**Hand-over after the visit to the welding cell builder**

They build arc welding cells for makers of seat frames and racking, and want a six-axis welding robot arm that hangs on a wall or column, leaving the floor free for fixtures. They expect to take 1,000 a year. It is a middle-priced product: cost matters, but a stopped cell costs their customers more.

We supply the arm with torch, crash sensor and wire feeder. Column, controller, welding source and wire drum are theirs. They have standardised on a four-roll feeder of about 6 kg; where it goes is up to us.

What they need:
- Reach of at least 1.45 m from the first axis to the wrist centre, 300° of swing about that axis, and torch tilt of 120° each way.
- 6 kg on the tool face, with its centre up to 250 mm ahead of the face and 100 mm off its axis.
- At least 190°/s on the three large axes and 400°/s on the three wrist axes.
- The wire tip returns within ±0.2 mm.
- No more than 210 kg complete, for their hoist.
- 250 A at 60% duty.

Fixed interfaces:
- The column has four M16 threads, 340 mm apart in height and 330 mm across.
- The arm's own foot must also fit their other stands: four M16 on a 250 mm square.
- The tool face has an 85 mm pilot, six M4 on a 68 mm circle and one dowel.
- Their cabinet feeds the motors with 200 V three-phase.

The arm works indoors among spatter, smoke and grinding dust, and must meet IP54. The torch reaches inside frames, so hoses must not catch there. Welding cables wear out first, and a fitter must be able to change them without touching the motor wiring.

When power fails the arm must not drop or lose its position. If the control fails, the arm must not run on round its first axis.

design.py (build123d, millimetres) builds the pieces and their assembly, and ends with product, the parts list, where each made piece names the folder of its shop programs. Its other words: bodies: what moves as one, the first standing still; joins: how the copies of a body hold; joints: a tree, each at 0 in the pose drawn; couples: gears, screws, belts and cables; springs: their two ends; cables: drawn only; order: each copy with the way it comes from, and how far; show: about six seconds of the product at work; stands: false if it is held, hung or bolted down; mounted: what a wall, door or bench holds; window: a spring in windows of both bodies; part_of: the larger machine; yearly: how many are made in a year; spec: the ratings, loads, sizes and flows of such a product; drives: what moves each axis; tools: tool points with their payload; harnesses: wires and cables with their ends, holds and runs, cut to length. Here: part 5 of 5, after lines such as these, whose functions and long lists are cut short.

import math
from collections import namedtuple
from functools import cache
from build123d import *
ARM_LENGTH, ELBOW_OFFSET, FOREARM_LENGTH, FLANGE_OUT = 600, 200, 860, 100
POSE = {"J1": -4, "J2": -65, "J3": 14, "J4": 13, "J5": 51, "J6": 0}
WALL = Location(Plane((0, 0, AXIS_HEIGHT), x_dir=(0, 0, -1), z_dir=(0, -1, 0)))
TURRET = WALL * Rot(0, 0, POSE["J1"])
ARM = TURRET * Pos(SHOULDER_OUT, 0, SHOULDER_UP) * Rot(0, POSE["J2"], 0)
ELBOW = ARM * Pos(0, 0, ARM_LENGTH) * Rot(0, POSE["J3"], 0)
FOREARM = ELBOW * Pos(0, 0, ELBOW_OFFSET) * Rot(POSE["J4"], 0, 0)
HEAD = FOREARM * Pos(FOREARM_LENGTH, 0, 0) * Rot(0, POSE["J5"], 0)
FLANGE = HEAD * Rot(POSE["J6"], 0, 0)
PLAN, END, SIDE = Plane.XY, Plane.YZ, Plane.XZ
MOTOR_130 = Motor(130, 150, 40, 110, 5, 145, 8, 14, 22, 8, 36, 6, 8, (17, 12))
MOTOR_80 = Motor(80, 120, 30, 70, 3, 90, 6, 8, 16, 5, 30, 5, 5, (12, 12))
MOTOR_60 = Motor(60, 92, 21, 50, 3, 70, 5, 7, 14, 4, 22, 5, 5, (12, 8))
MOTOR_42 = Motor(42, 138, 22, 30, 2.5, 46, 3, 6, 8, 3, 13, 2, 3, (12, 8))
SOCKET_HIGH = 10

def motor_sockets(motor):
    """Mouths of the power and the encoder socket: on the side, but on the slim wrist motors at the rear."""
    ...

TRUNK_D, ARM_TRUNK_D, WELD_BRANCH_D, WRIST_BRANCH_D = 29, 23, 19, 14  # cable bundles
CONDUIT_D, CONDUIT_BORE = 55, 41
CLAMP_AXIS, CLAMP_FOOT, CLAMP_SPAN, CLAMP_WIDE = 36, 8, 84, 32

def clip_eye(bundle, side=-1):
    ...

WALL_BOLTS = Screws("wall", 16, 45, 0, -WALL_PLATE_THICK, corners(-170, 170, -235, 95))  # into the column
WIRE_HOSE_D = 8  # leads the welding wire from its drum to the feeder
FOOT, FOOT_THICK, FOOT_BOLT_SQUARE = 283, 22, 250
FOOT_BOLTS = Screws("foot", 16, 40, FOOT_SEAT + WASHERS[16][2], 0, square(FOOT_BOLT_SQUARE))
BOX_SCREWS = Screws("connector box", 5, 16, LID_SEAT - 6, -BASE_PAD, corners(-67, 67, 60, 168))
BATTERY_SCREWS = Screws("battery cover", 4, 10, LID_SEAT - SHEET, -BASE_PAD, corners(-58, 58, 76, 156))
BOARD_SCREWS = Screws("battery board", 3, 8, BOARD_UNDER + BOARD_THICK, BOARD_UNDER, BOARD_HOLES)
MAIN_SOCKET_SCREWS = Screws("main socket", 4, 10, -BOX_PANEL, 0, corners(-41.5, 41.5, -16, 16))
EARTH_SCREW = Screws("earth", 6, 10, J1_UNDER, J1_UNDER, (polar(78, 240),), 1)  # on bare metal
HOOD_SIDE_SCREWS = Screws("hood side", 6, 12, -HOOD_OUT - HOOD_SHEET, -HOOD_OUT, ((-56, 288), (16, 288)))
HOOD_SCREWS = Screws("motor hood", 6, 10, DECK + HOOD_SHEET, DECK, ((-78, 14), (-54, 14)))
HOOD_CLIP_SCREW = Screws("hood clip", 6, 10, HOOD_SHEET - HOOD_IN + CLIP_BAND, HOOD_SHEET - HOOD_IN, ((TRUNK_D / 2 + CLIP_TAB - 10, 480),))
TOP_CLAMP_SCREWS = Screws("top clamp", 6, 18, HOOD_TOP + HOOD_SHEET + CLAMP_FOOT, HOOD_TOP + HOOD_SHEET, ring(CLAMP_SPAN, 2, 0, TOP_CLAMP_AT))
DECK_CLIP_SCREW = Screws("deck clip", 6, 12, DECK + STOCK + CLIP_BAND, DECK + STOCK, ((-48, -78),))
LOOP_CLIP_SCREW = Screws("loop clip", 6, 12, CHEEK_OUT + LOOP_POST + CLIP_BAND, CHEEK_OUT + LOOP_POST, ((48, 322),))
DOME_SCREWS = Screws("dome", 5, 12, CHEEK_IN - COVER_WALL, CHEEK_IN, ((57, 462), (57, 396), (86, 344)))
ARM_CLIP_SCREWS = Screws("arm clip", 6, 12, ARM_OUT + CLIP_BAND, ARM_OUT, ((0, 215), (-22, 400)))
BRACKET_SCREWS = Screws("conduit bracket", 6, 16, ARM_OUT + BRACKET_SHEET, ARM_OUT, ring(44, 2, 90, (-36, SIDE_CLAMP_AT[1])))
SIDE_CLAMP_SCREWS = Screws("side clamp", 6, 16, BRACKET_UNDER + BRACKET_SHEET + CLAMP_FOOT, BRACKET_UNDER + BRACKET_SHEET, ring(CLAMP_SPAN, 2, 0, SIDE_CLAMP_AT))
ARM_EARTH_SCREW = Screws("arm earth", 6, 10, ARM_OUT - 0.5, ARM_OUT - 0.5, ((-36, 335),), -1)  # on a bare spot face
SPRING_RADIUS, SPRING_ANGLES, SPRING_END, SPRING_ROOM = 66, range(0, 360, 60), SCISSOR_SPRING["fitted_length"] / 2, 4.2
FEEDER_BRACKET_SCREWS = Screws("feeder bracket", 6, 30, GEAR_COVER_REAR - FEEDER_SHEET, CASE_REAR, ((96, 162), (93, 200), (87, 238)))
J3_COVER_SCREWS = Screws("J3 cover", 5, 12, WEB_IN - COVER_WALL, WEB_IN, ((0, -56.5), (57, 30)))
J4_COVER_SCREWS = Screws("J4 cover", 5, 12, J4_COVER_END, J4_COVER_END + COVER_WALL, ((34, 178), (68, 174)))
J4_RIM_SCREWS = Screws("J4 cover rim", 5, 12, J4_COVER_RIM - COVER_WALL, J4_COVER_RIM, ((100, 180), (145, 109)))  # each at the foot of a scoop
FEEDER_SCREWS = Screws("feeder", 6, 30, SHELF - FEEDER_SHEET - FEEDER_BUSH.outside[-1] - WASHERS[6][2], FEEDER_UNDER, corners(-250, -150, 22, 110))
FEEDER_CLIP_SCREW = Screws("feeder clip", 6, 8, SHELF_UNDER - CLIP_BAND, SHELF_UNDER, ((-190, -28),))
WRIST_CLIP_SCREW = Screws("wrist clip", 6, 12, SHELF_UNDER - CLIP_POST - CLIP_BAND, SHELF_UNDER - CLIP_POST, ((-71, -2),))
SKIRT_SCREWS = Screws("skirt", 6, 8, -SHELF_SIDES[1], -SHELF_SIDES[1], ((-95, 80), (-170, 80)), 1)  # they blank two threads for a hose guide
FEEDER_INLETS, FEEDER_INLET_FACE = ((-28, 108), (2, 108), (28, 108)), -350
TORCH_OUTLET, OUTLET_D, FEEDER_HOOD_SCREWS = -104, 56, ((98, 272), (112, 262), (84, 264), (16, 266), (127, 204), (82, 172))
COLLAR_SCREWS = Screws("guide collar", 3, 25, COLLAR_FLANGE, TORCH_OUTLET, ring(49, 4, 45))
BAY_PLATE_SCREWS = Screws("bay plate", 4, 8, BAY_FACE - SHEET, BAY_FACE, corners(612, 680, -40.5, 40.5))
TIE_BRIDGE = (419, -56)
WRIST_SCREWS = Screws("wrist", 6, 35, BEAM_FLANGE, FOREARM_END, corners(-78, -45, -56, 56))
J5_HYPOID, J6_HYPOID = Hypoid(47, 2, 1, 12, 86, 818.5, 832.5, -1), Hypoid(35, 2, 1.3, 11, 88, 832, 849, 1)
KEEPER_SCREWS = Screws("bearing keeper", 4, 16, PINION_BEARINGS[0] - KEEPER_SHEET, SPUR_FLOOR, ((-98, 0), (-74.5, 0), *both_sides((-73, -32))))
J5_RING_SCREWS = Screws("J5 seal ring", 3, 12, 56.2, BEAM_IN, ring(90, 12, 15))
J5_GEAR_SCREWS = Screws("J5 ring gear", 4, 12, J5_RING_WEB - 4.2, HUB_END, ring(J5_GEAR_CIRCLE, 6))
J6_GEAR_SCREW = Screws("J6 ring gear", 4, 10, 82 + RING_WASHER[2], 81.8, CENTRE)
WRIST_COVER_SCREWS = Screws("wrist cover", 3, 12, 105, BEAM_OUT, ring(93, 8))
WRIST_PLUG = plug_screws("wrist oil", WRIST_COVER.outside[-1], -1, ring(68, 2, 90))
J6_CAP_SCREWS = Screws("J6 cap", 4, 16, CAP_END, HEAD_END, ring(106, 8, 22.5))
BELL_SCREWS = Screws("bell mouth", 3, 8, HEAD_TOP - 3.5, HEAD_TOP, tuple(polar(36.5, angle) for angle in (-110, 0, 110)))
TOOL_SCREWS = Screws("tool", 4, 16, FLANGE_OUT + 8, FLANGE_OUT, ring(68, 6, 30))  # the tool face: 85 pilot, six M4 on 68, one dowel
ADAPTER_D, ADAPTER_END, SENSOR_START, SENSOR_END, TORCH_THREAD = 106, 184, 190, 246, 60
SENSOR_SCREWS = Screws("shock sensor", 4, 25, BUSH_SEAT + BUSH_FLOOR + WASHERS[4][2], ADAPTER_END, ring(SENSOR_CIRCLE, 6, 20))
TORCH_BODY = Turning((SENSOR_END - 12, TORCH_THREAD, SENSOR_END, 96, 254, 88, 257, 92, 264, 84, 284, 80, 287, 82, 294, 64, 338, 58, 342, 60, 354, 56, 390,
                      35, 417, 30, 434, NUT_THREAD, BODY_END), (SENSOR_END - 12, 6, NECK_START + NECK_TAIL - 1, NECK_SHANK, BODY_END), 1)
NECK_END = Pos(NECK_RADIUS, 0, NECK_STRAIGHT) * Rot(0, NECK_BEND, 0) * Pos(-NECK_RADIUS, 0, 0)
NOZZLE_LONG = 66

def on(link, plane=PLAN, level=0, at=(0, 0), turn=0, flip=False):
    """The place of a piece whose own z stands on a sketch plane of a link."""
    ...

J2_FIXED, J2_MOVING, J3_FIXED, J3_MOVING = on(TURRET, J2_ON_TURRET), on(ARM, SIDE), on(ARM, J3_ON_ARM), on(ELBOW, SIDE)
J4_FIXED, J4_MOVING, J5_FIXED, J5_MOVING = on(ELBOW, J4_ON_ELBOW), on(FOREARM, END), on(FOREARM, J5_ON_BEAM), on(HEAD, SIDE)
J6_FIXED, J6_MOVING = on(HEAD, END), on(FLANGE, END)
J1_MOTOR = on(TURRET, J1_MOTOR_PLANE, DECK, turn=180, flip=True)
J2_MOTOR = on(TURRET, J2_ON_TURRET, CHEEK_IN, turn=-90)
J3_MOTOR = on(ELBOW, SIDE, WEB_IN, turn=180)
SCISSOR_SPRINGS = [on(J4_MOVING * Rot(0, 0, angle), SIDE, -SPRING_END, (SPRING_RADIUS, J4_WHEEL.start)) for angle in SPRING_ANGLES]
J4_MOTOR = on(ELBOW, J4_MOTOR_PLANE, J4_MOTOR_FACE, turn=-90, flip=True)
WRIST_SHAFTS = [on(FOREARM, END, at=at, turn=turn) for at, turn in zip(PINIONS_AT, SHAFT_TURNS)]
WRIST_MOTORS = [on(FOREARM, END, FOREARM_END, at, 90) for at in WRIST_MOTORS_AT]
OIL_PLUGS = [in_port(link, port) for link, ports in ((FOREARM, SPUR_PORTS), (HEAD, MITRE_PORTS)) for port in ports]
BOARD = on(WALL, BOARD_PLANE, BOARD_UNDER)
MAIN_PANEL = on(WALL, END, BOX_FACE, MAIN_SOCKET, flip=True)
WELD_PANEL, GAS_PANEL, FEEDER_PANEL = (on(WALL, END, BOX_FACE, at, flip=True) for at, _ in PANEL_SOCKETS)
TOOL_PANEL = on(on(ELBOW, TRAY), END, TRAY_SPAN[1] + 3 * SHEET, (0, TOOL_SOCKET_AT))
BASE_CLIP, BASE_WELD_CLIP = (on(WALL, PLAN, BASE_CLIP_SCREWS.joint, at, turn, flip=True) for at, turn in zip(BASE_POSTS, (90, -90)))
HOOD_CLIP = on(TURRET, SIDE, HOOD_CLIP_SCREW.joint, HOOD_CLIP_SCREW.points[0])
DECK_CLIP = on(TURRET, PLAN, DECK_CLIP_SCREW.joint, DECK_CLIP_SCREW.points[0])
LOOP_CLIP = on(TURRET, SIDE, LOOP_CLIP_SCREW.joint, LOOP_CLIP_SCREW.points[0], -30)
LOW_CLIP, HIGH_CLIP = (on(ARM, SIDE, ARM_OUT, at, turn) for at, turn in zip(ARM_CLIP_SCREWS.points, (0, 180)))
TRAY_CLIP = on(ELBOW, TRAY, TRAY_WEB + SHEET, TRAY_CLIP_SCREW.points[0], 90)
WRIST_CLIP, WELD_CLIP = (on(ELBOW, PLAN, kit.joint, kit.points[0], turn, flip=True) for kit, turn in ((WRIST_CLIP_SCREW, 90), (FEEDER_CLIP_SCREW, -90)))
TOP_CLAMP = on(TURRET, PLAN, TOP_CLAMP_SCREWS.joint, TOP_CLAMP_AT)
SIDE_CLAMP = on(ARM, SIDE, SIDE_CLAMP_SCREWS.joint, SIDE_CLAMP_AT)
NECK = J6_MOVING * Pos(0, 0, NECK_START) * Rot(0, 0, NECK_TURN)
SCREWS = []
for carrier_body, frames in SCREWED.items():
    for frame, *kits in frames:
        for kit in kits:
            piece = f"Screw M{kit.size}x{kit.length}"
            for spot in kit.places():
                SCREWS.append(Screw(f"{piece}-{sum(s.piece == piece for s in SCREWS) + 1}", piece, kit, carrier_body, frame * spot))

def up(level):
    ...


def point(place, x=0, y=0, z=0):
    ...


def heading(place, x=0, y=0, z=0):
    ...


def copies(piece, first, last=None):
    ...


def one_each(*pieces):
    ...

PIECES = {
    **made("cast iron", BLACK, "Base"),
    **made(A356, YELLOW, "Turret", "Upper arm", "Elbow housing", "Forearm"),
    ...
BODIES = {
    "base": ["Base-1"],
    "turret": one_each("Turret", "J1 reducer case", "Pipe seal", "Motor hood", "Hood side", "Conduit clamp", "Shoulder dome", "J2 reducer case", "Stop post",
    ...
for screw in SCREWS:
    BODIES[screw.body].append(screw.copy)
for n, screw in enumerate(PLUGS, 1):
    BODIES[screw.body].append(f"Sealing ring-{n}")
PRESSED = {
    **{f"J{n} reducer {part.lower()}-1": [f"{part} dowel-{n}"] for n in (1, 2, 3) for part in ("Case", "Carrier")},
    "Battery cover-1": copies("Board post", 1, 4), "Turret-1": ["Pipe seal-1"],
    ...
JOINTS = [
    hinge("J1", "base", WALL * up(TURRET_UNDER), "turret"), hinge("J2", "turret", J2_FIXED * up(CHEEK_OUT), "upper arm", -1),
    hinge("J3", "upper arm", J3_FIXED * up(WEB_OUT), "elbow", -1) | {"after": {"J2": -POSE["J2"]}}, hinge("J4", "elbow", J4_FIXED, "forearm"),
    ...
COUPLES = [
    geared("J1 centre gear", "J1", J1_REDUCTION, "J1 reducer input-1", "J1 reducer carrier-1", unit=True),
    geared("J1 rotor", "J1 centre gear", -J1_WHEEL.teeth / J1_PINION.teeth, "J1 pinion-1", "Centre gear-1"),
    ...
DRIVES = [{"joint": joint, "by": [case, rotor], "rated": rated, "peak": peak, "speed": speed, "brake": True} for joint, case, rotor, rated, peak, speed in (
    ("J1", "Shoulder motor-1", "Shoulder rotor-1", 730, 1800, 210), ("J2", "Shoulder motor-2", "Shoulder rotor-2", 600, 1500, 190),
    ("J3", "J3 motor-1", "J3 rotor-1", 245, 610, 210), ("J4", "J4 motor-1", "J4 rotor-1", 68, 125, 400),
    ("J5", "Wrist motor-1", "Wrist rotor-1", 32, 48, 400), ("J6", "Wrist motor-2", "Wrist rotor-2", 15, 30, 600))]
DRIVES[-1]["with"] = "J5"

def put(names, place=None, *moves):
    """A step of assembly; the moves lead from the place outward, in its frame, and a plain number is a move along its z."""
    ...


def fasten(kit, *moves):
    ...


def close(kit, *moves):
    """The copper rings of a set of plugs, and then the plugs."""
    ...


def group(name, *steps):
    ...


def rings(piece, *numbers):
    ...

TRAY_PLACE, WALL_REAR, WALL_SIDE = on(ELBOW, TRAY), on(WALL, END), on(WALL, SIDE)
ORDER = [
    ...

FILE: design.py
    group("wrist", put("Wrist beam-1"), put(rings("Needle bearing", 1, 2), J4_MOVING, -120),
          put(rings("J5 bearing"), J5_FIXED, -60), put("J5 seal ring-1", J5_FIXED, -60), fasten(J5_RING_SCREWS),
          put("J5 seal-1", J5_FIXED, -60), put("@head", J5_FIXED, -100), put(one_each("Hub shim", "J5 ring shim"), J5_FIXED, 60),
          put("J5 hypoid ring-1", J5_FIXED, 60), fasten(J5_GEAR_SCREWS),
          put("J6 ring shim-1", J5_FIXED, 60), put("J6 hypoid ring-1", J5_FIXED, 60),
          put("Ring washer-1", J5_FIXED, 40), fasten(J6_GEAR_SCREW),
          *(put(f"@{axis} hypoid shaft", shaft, -16, -140) | {"lead": -pair.side * pair.lead, "at": point(shaft)}
            for axis, pair, shaft in zip(("J5", "J6"), (J5_HYPOID, J6_HYPOID), WRIST_SHAFTS)),
          put(copies("Long spacer", 1, 2), J4_MOVING, -50), put("Bearing keeper-1", J4_MOVING, -50), fasten(KEEPER_SCREWS),
          put(copies("Wrist wheel", 1, 2), J4_MOVING, -30), put(copies("End washer", 1, 2), J4_MOVING, -20), fasten("J5 spur wheel"), fasten("J6 spur wheel"),
          put("Wrist cover-1", J5_FIXED, 30), fasten(WRIST_COVER_SCREWS), *close(WRIST_PLUG),
          put("@J6 shaft", J6_FIXED, 80), put("J6 cap-1", J6_FIXED, 60), fasten(J6_CAP_SCREWS),
          put("J6 seal-1", J6_FIXED, 60), put("Bell mouth-1", J6_FIXED, -6, (100, 0, 0)), fasten(BELL_SCREWS), put("@wrist motors", J4_MOVING, -40)),
    put("@wrist", J4_MOVING, 200), fasten(WRIST_SCREWS, 45), *(put(f"Oil plug-{n}", place, 40) for n, place in enumerate(OIL_PLUGS, 1)),
    group("shelf", put("Feeder bracket-1"), put("Clip post-1", ELBOW, -80), put(["Wrist clip-1", "Feeder clip-1"], ELBOW, -80),
          fasten(FEEDER_CLIP_SCREW, 80), fasten(WRIST_CLIP_SCREW, 80), fasten(SKIRT_SCREWS)),
    put("@shelf", J4_FIXED, -100), fasten(FEEDER_BRACKET_SCREWS, 240),
    group("hood side", put("Hood side-1"), put(copies("Clinch nut", 2, 3), TURRET, -260)),
    group("hood", put("Motor hood-1"), put("Clinch nut-1", HOOD_CLIP, -160), put("@hood side", TURRET, (0, 90, 0)),
          put("Trunk clip-2", HOOD_CLIP, 50), fasten(HOOD_CLIP_SCREW), put("Conduit clamp-1", TURRET, 30), fasten(TOP_CLAMP_SCREWS, 100)),
    put("@hood", TURRET, 260), fasten(HOOD_SCREWS, 300), fasten(HOOD_SIDE_SCREWS),
    put("Loop clip-1", TURRET, 40), fasten(DECK_CLIP_SCREW), put("Loop post-1", J2_FIXED, 90), put("Loop clip-2", J2_FIXED, 30), fasten(LOOP_CLIP_SCREW),
    put(["Loop clip-3", "Arm clip-1"], J2_MOVING, 30), fasten(ARM_CLIP_SCREWS), fasten(ARM_EARTH_SCREW),
    put("Conduit bracket-1", J2_MOVING, 60), fasten(BRACKET_SCREWS, 80), put("Conduit clamp-2", J2_MOVING, 60), fasten(SIDE_CLAMP_SCREWS, 100),
    group("guide", put("Guide collar-1"), put("Guide tube-1", J4_FIXED, 30)),
    group("feeder", put("Wire feeder-1"), put("@guide", J4_FIXED, 40), fasten(COLLAR_SCREWS, 420)),
    put("Feeder insulator-1", J4_FIXED, -200), put("@feeder", J4_FIXED, -600),
    put(copies("Feeder bush", 1, 4), ELBOW, -70), put(copies("Feeder washer", 1, 4), ELBOW, -70), fasten(FEEDER_SCREWS, 90),
    group("connector box", put("Connector box-1"), put(one_each("Main socket", "Welding socket", "Gas union", "Feeder socket"), MAIN_PANEL, 30),
          put(["Socket nut-1", "Socket nut-2", "Union nut-1"], MAIN_PANEL, -90), fasten(MAIN_SOCKET_SCREWS, 90)),
    put("Box gasket-1", WALL_REAR, -80), put("@connector box", WALL_REAR, -80), fasten(BOX_SCREWS, 120),
    group("battery", put("Battery cover-1"), put(copies("Board post", 1, 4), BOARD, -30), put("Battery board-1", BOARD, 30), fasten(BOARD_SCREWS)),
    put("Battery gasket-1", WALL_SIDE, -80), put("@battery", WALL_SIDE, -80), fasten(BATTERY_SCREWS),
    put("Shoulder dome-1", J2_FIXED, -260), fasten(DOME_SCREWS, 260),
    put("J3 motor cover-1", J3_MOVING, -200), fasten(J3_COVER_SCREWS, 200), put("J4 motor cover-1", J3_MOVING, -100), fasten(J4_COVER_SCREWS),
    fasten(J4_RIM_SCREWS, 90), put("Bay plate-1", FOREARM, (0, 4, 0), (70, 0, 0), (0, 120, 0)), fasten(BAY_PLATE_SCREWS, 120), put("Tool socket cap-1", TOOL_PANEL, 40),
    put("Wall plate-1", WALL, -60),
    *(put(f"{piece}-{n}", WALL, 75, (3 * x, 3 * y, 0)) for piece, kit in (("Foot washer", FOOT_BOLTS), ("Screw M16x40", FOOT_BOLTS), ("Screw M16x45", WALL_BOLTS))
      for n, (x, y) in enumerate(kit.points, 1)),
    put("Tool dowel-1", J6_MOVING, 20), put("Torch adapter-1", J6_MOVING, 50), fasten(TOOL_SCREWS), put("Sensor dowel-1", J6_MOVING, 20),
    put("Torch insulator-1", J6_MOVING, 30), put("Shock sensor-1", J6_MOVING, 30), put(copies("Screw bush", 1, 6), J6_MOVING, 70),
    put(copies("Sensor washer", 1, 6), J6_MOVING, 70), fasten(SENSOR_SCREWS, 90),
    put("Torch body-1", J6_MOVING, 30), put(["Torch neck-1", "Neck nut-1"], NECK, 30),
    put("Nozzle insulator-1", NECK * NECK_END, 80), put("Gas nozzle-1", NECK * NECK_END, 80),
]


# ---------------------------------------------------------------- wiring
# The controller and the welding source stand in cabinets of their own; all rails come in at the connector box.
#   motors     200 V three-phase from six amplifiers: J1 and J2 7.5 A, J3 4.8 A, J4 2.6 A, J5 and J6 1.5 A, on each axis' power cable with its earth
#   brakes     24 V 0.6 A from the amplifiers' brake outputs, on the same cables; the cabinet's stop button cuts both, and the springs close the brakes
#   encoders   5 V 0.2 A and a serial pair on each axis' screened cable, which also reports the motor's heat; 6 V from the four cells
#              in the base keeps their count
#   tool       24 V 0.5 A and four signals from the controller's inputs and outputs to the socket on the elbow
#   feeder     42 V 3 A for its motor, 24 V for the gas valve and the shock mount's switch, from the welding source
#   arc        250 A at 60% duty or 350 A at 30%, as hot as 195 A without end, on one 50 mm2 cable; it returns by the work
#   earth      from the main socket's frame to the box that it is screwed to, by wires to the base and to the upper arm, and by each
#              power cable to the link with that motor
# Arc cable, gas hose and feeder cable are a pack of their own, which is changed without touching the servo harness.
# All cables are torsion cables for 360 degrees a metre each way; in the J1 pipe they lie loose and greased, without a sleeve.
def plug(on_copy, by, mouth, **words):
    return {"on": on_copy, "by": by, "at": point(mouth), "out": heading(mouth, z=1), "row": heading(mouth, x=1), **words}


def behind(panel):
    return panel * up(-SOCKET_HIGH) * Rot(180, 0, 0)


def clipped(clip, place, bundle, side=-1):
    x, z = clip_eye(bundle, side)
    return {"by": clip, "at": point(place, x, 0, z), "along": heading(place, y=1)}


def clamped(clamp, place):
    return {"by": clamp, "at": point(place, z=CLAMP_AXIS), "along": heading(place, y=1)}


def via(link, *points):
    return [point(link, *p) for p in points]


def cable(kind, diameter, start, end, cores, first_pin=1, far_pin=1):
    return {"kind": kind, "d": diameter, "from": start, "to": end,
            "cores": [[net, str(first_pin + n), str(far_pin + n), colour, amps] for n, (net, colour, amps) in enumerate(cores)]}


def earth_lug(kit, out):
    screw = next(screw for screw in SCREWS if screw.kit is kit)
    return {"on": screw.copy, "by": "ring M6", "at": point(screw.place), "out": out, "row": heading(screw.place, z=1)}


Servo = namedtuple("Servo", "axis copy motor place plugs exit mm2 diameter amps")

SERVOS = (Servo("J1", "Shoulder motor-1", MOTOR_130, J1_MOTOR, ("M17 6", "M12 6"), heading(TURRET, y=-1), 1.5, 10, 7.5),
          Servo("J2", "Shoulder motor-2", MOTOR_130, J2_MOTOR, ("M17 6", "M12 6"), heading(TURRET, x=-1), 1.5, 10, 7.5),
          Servo("J3", "J3 motor-1", MOTOR_80, J3_MOTOR, ("M12 power 6", "M12 6"), heading(ELBOW, z=1), 0.75, 8.1, 4.8),
          Servo("J4", "J4 motor-1", MOTOR_60, J4_MOTOR, ("M12 power 6", "M8 6"), heading(ELBOW, y=-1), 0.34, 6.5, 2.6),
          Servo("J5", "Wrist motor-1", MOTOR_42, WRIST_MOTORS[0], ("M12 power 6", "M8 6"), None, 0.25, 6.1, 1.5),
          Servo("J6", "Wrist motor-2", MOTOR_42, WRIST_MOTORS[1], ("M12 power 6", "M8 6"), None, 0.25, 6.1, 1.5))
INLETS = [on(ELBOW, END, FEEDER_INLET_FACE + SOCKET_HIGH, at) for at in FEEDER_INLETS]
ENDS = {
    "main": plug("Connector box-1", "heavy-duty 73", behind(MAIN_PANEL), drawn="Main socket-1"),
    "earth": earth_lug(EARTH_SCREW, heading(WALL, -0.8, 0.6)), "arm earth": earth_lug(ARM_EARTH_SCREW, heading(ARM, z=-1)),
    "battery": {"board": "Battery board-1", "ref": "J1"},
    "tool": plug("Cable tray-1", "M17 6", behind(TOOL_PANEL), drawn="Tool socket-1"),
}
LEADS = [cable("6x0.14 screened robot cable", 5, "main", "tool", (("24V", "brown", 0.5), ("0V", "blue", 0.5), ("RI1", "white", 0.02), ("RI2", "grey", 0.02),
                                                                  ("RO1", "green", 0.2), ("RO2", "yellow", 0.2)), 67)]
WIRES = [["PE", "main.73", f"{end}.1", "2.5 mm2 green-yellow flex"] for end in ("earth", "arm earth")]
SHOCK_CORES = (("SHOCK1", "white", 0.02), ("SHOCK2", "grey", 0.02))
for n, s in enumerate(SERVOS):
    for kind, by, mouth in zip(("power", "encoder"), s.plugs, motor_sockets(s.motor)):
        ENDS[f"{s.axis} {kind}"] = plug(s.copy, by, s.place * mouth.location, keyed="by length and label", **({"exit": s.exit} if s.exit else {}))
    power = (("U", "black", s.amps), ("V", "brown", s.amps), ("W", "grey", s.amps), ("PE", "green-yellow", 0), ("BK+", "red", 0.6), ("BK-", "blue", 0.6))
    signal = (("5V", "red", 0.2), ("0V", "blue", 0.2), ("D+", "green", 0.02), ("D-", "yellow", 0.02))
    power, signal = ([(f"{s.axis}_{net}", *rest) for net, *rest in cores] for cores in (power, signal))
    first = 37 + 5 * n
    LEADS += [cable(f"6x{s.mm2} screened robot cable 600 V", s.diameter, "main", f"{s.axis} power", power, 6 * n + 1),
              cable("6x0.14 screened robot cable", 5, "main", f"{s.axis} encoder", [*signal, ("VBAT", "pink", 0.001)], first)]
    WIRES += [["VBAT", f"battery.{2 * n + 1}", f"main.{first + 4}", "AWG26 pink", 0.001],
              [f"GND>{s.axis}_0V", f"battery.{2 * n + 2}", f"main.{first + 1}", "AWG26 grey", 0.001]]

HARNESSES = [
    {"name": "Arm", "after": "Conduit clamp-2", "ends": ENDS,
     "holds": {"base": clipped("Trunk clip-1", BASE_CLIP, TRUNK_D), "hood": clipped("Trunk clip-2", HOOD_CLIP, TRUNK_D),
               "deck": clipped("Loop clip-1", DECK_CLIP, ARM_TRUNK_D), "loop": clipped("Loop clip-2", LOOP_CLIP, ARM_TRUNK_D),
               "low": clipped("Loop clip-3", LOW_CLIP, ARM_TRUNK_D), "high": clipped("Arm clip-1", HIGH_CLIP, ARM_TRUNK_D),
               "tray": clipped("Arm clip-2", TRAY_CLIP, ARM_TRUNK_D), "fork": {"at": point(ELBOW, 10, -14, 64), "along": heading(ELBOW, x=1)},
               "shelf": clipped("Wrist clip-1", WRIST_CLIP, WRIST_BRANCH_D),
               "bridge": {"tie": "Forearm-1", "at": point(FOREARM, TIE_BRIDGE[0], TIE_BRIDGE[1] + 11), "along": heading(FOREARM, x=1)}},
     "runs": [
         ["main", 186, "base"],
         ["main", 240, *via(WALL, (-150, -20, 100), (-112, -30, 130), (-85, -45, 165)), "earth"],
         {"via": ["battery", 250, *via(WALL, (35, 80, 85), (15, 45, 30), (-30, 20, 20)), "base"], "cover": "sleeve"},
         ["base", 535, *via(WALL, (-25, 11, 55), (-6, 8, 120), (-6, 8, 240), (-6, 8, 320)), "hood"],
         ["hood", 350, *via(TURRET, (-30, 15, 540), (-90, 20, 540), (-130, 25, 460)), "J1 power"],
         ["hood", 240, *via(TURRET, (-25, 20, 525), (-75, 25, 530), (-118, 45, 490)), "J1 encoder"],
         ["hood", 475, *via(TURRET, (0, 0, 545), (40, -15, 530), (48, -22, 400), (52, 15, 335), (85, 72, 330)), "J2 power"],
         ["hood", 490, *via(TURRET, (8, 15, 530), (48, 10, 500), (52, 0, 390), (54, 45, 335), (62, 105, 328), (100, 128, 334)), "J2 encoder"],
         {"via": ["hood", 435, *via(TURRET, (-35, 0, 548), (-100, -15, 535), (-110, -15, 430), (-80, -25, 340)), "deck"], "cover": "sleeve"},
         {"via": ["deck", 225, *via(TURRET, (-62, -138, 308), (-34, -166, 284), (6, -168, 286)), "loop"], "cover": "sleeve"},
         {"via": ["loop", 552, *via(ARM, (-75, -178, 20), (0, -200, 8), (45, -212, 52), (28, -190, 120)), "low"], "cover": "sleeve"},
         {"via": ["low", 195, "high"], "cover": "sleeve"},
         ["low", 125, "arm earth"],
         {"via": ["high", 480, *via(ARM, (0, -180, 480), (60, -205, 560)), *via(ELBOW, (130, -170, 75)), "tray"], "cover": "sleeve"},
         ["tray", 185, "tool"],
         ["tray", 200, *via(TRAY_PLACE, (-30, -5, 124), (5, 5, 105), (30, 22, 90)), "J4 power"],
         ["tray", 190, *via(ELBOW, (128, -30, 45), (122, 15, 48)), "J4 encoder"],
         {"via": ["tray", 210, *via(ELBOW, (130, -45, 42), (112, -12, 58), (70, -12, 64)), "fork"], "cover": "sleeve"},
         ["fork", 190, *via(ELBOW, (-50, 0, 68), (-85, 50, 62)), "J3 power"],
         ["fork", 235, *via(ELBOW, (-55, 5, 72), (-80, 85, 70)), "J3 encoder"],
         ["fork", 87, "shelf"],
         {"via": ["shelf", 660, *via(ELBOW, (-108, -18, 118), (-90, -16, 160), (-45, -14, 178)), *via(FOREARM, (100, -22, -14), (200, -26, -4), (360, -42, 0)), "bridge"],
          "cover": "sleeve"},
         *(["bridge", length, f"{axis} {kind}"] for axis in ("J5", "J6") for kind, length in (("power", 72), ("encoder", 95)))],
     "wires": WIRES,
     "cables": LEADS},
    {"name": "Welding", "after": "Feeder washer-1",
     "ends": {"arc in": plug("Welding socket-1", "screw", behind(WELD_PANEL)), "gas in": plug("Gas union-1", "fitting", behind(GAS_PANEL)),
              "feeder in": plug("Connector box-1", "M17 6", behind(FEEDER_PANEL), drawn="Feeder socket-1"),
              **{name: plug("Wire feeder-1", by, mouth) for name, by, mouth in zip(("arc", "feeder", "gas"), ("screw", "M17 6", "fitting"), INLETS)}},
     "holds": {"base": clipped("Feeder clip-2", BASE_WELD_CLIP, WELD_BRANCH_D), "top": clamped("Conduit clamp-1", TOP_CLAMP),
               "side": clamped("Conduit clamp-2", SIDE_CLAMP), "high": clipped("Arm clip-1", HIGH_CLIP, WELD_BRANCH_D, 1),
               "tray": clipped("Arm clip-2", TRAY_CLIP, WELD_BRANCH_D, 1), "under": clipped("Feeder clip-1", WELD_CLIP, WELD_BRANCH_D)},
     "runs": [
         *([end, length, "base"] for end, length in (("feeder in", 215), ("arc in", 200), ("gas in", 220))),
         ["base", 745, *via(WALL, (-15, -17, 58), (9, -13, 130), (9, -13, 240)), *via(TURRET, (10, -14, 330), (16, -22, 480), (14, -5, 565), (2, 50, 568)), "top"],
         # The conduit's far end rides on the upper arm, so the loop swings round with J2
         {"via": ["top", 1295, *via(TURRET, (12, 196, 520), (80, 216, 462), (190, 200, 424), (292, 137, 404), (350, 25, 400), (348, -80, 388), (300, -175, 385)),
                  *via(ARM, (-60, -250, -46), (-120, -268, 110)), "side"], "cover": f"conduit {CONDUIT_BORE}"},
         {"via": ["side", 215, "high"], "cover": "sleeve"},
         {"via": ["high", 540, *via(ARM, (-38, -180, 500), (25, -205, 595)), *via(ELBOW, (120, -165, 115)), "tray"], "cover": "sleeve"},
         {"via": ["tray", 410, *via(ELBOW, (122, -30, 66), (85, -10, 86), (10, -16, 86), (-100, 10, 70)), "under"], "cover": "sleeve"},
         *(["under", length, end] for end, length in (("arc", 155), ("feeder", 105), ("gas", 165)))],
     "wires": [["ARC", "arc in.1", "arc.1", "50 mm2 black silicone flex", 195]],
     "cables": [cable("6x0.34 robot cable", 6, "feeder in", "feeder",
                      (("FEED+", "brown", 3), ("FEED-", "blue", 3), ("GAS+", "red", 0.3), ("GAS-", "black", 0.3), *SHOCK_CORES)),
                {"kind": "black PU hose 6x4", "d": 6, "from": "gas in", "to": "gas"}]},
    {"name": "Torch", "after": "Torch body-1",
     "ends": {"feeder": plug("Wire feeder-1", "screw", J4_FIXED * up(TORCH_OUTLET)),
              "torch": plug("Torch body-1", "lead", on(FLANGE, END, TORCH_BODY.outside[0], flip=True))},
     "runs": [{"via": ["feeder", 1256, *via(FOREARM, (0, 0, 0), (250, 0, 0), (430, 8, -24), (550, 6, -14), (620, 4, 22), (688, 2, 52), (763, 0, 58), (835, 0, 26)),
                       *via(HEAD, (30, 0, 0), (120, 0, 0)), "torch"], "cover": "conduit 23"}],
     "wires": [["ARC", "feeder.1", "torch.1", "50 mm2 black silicone flex", 195]],
     "cables": [cable("2x0.25 robot cable", 4.5, "feeder", "torch", SHOCK_CORES, 2, 2),
                *({"kind": f"black {use} hose {d}x{bore}", "d": d, "from": "feeder", "to": "torch"} for use, d, bore in (("gas", 6, 4), ("wire guide", 5, 2)))]},
]
# The wire hose is held only at the feeder. Its 2.5 m hang free and lie in a slack loop before the drum, which is never more than 2.1 m from
# the feeder; the places where it hangs are given fixed
WIRE_HOSE = {"d": WIRE_HOSE_D, "finish": "#b0201c plastic", "through": [
    ["elbow", point(ELBOW, -353, 0, ELBOW_OFFSET), heading(ELBOW, x=-1)], ["elbow", point(ELBOW, -420, -50, 70), heading(ELBOW, 0, -0.4, -0.9)],
    *(["base", point(WALL, *at), heading(WALL, *way)] for at, way in (((300, -215, 45), (1, 0, 0)), ((640, -230, 380), (0, 0, 1)),
                                                                     ((640, -430, 600), (0, -1, 0)), ((640, -620, 300), (0, 0, -1))))]}

WELD_CYCLE = (((-36, 14, -48, 27, 35, 120), 1.2, False), ((-49, 12, -38, 40, 31, 140), 0.6, False), ((-25, 14, -35, 17, 23, 45), 1, True),
              ((25, 9, -27, -35, 19, -45), 1, True), ((61, 8, -36, -71, 33, -140), 1, True), ((0, 0, 0, 0, 0, 0), 1.3, False))

product = {
    "name": "Wall-mounted six-axis arc welding robot",
    "yearly": 1000,
    "pieces": PIECES,
    "bodies": BODIES,
    "joins": [[piece, seat, "press"] for seat, pieces in PRESSED.items() for piece in pieces] + [["Guide tube-1", "Guide collar-1", "glue"]],
    "springs": [{"copy": f"Scissor spring-{n}", "from": ["forearm", point(place)], "to": ["forearm", point(place, z=2 * SPRING_END)], "window": True}
                for n, place in enumerate(SCISSOR_SPRINGS, 1)],
    "joints": JOINTS,
    "couples": COUPLES,
    "drives": DRIVES,
    "tools": [{"on": "Tool flange-1", "at": point(J6_MOVING, z=FLANGE_OUT), "payload_kg": 6}],
    "harnesses": HARNESSES,
    "cables": [WIRE_HOSE],
    "order": ORDER,
    "show": [{"move": dict(zip(POSE, angles)), "seconds": seconds, "steady": welding} for angles, seconds, welding in WELD_CYCLE],
    "stands": False,
    "mounted": ["Wall plate-1"],
    "part_of": "welding cell",
    # IP 54 is still to be tested for motors, their plugs and the gear cases; the base's room misses it, as it breathes through the cable pipe
    "spec": {"grams": 165000, "volts": 200, "watts": 1000, "ip": 54, "mates": [["Tool flange-1", "PCD 68"], ["Base-1", f"holes {FOOT_BOLT_SQUARE}"]],
             "flows": [{"of": "shielding gas", "bar": 0.5, "in": point(J6_MOVING, z=SENSOR_END), "out": point(NECK * NECK_END, 5.5, 0, NOZZLE_LONG - 4), "bore": 2.5}]},
}
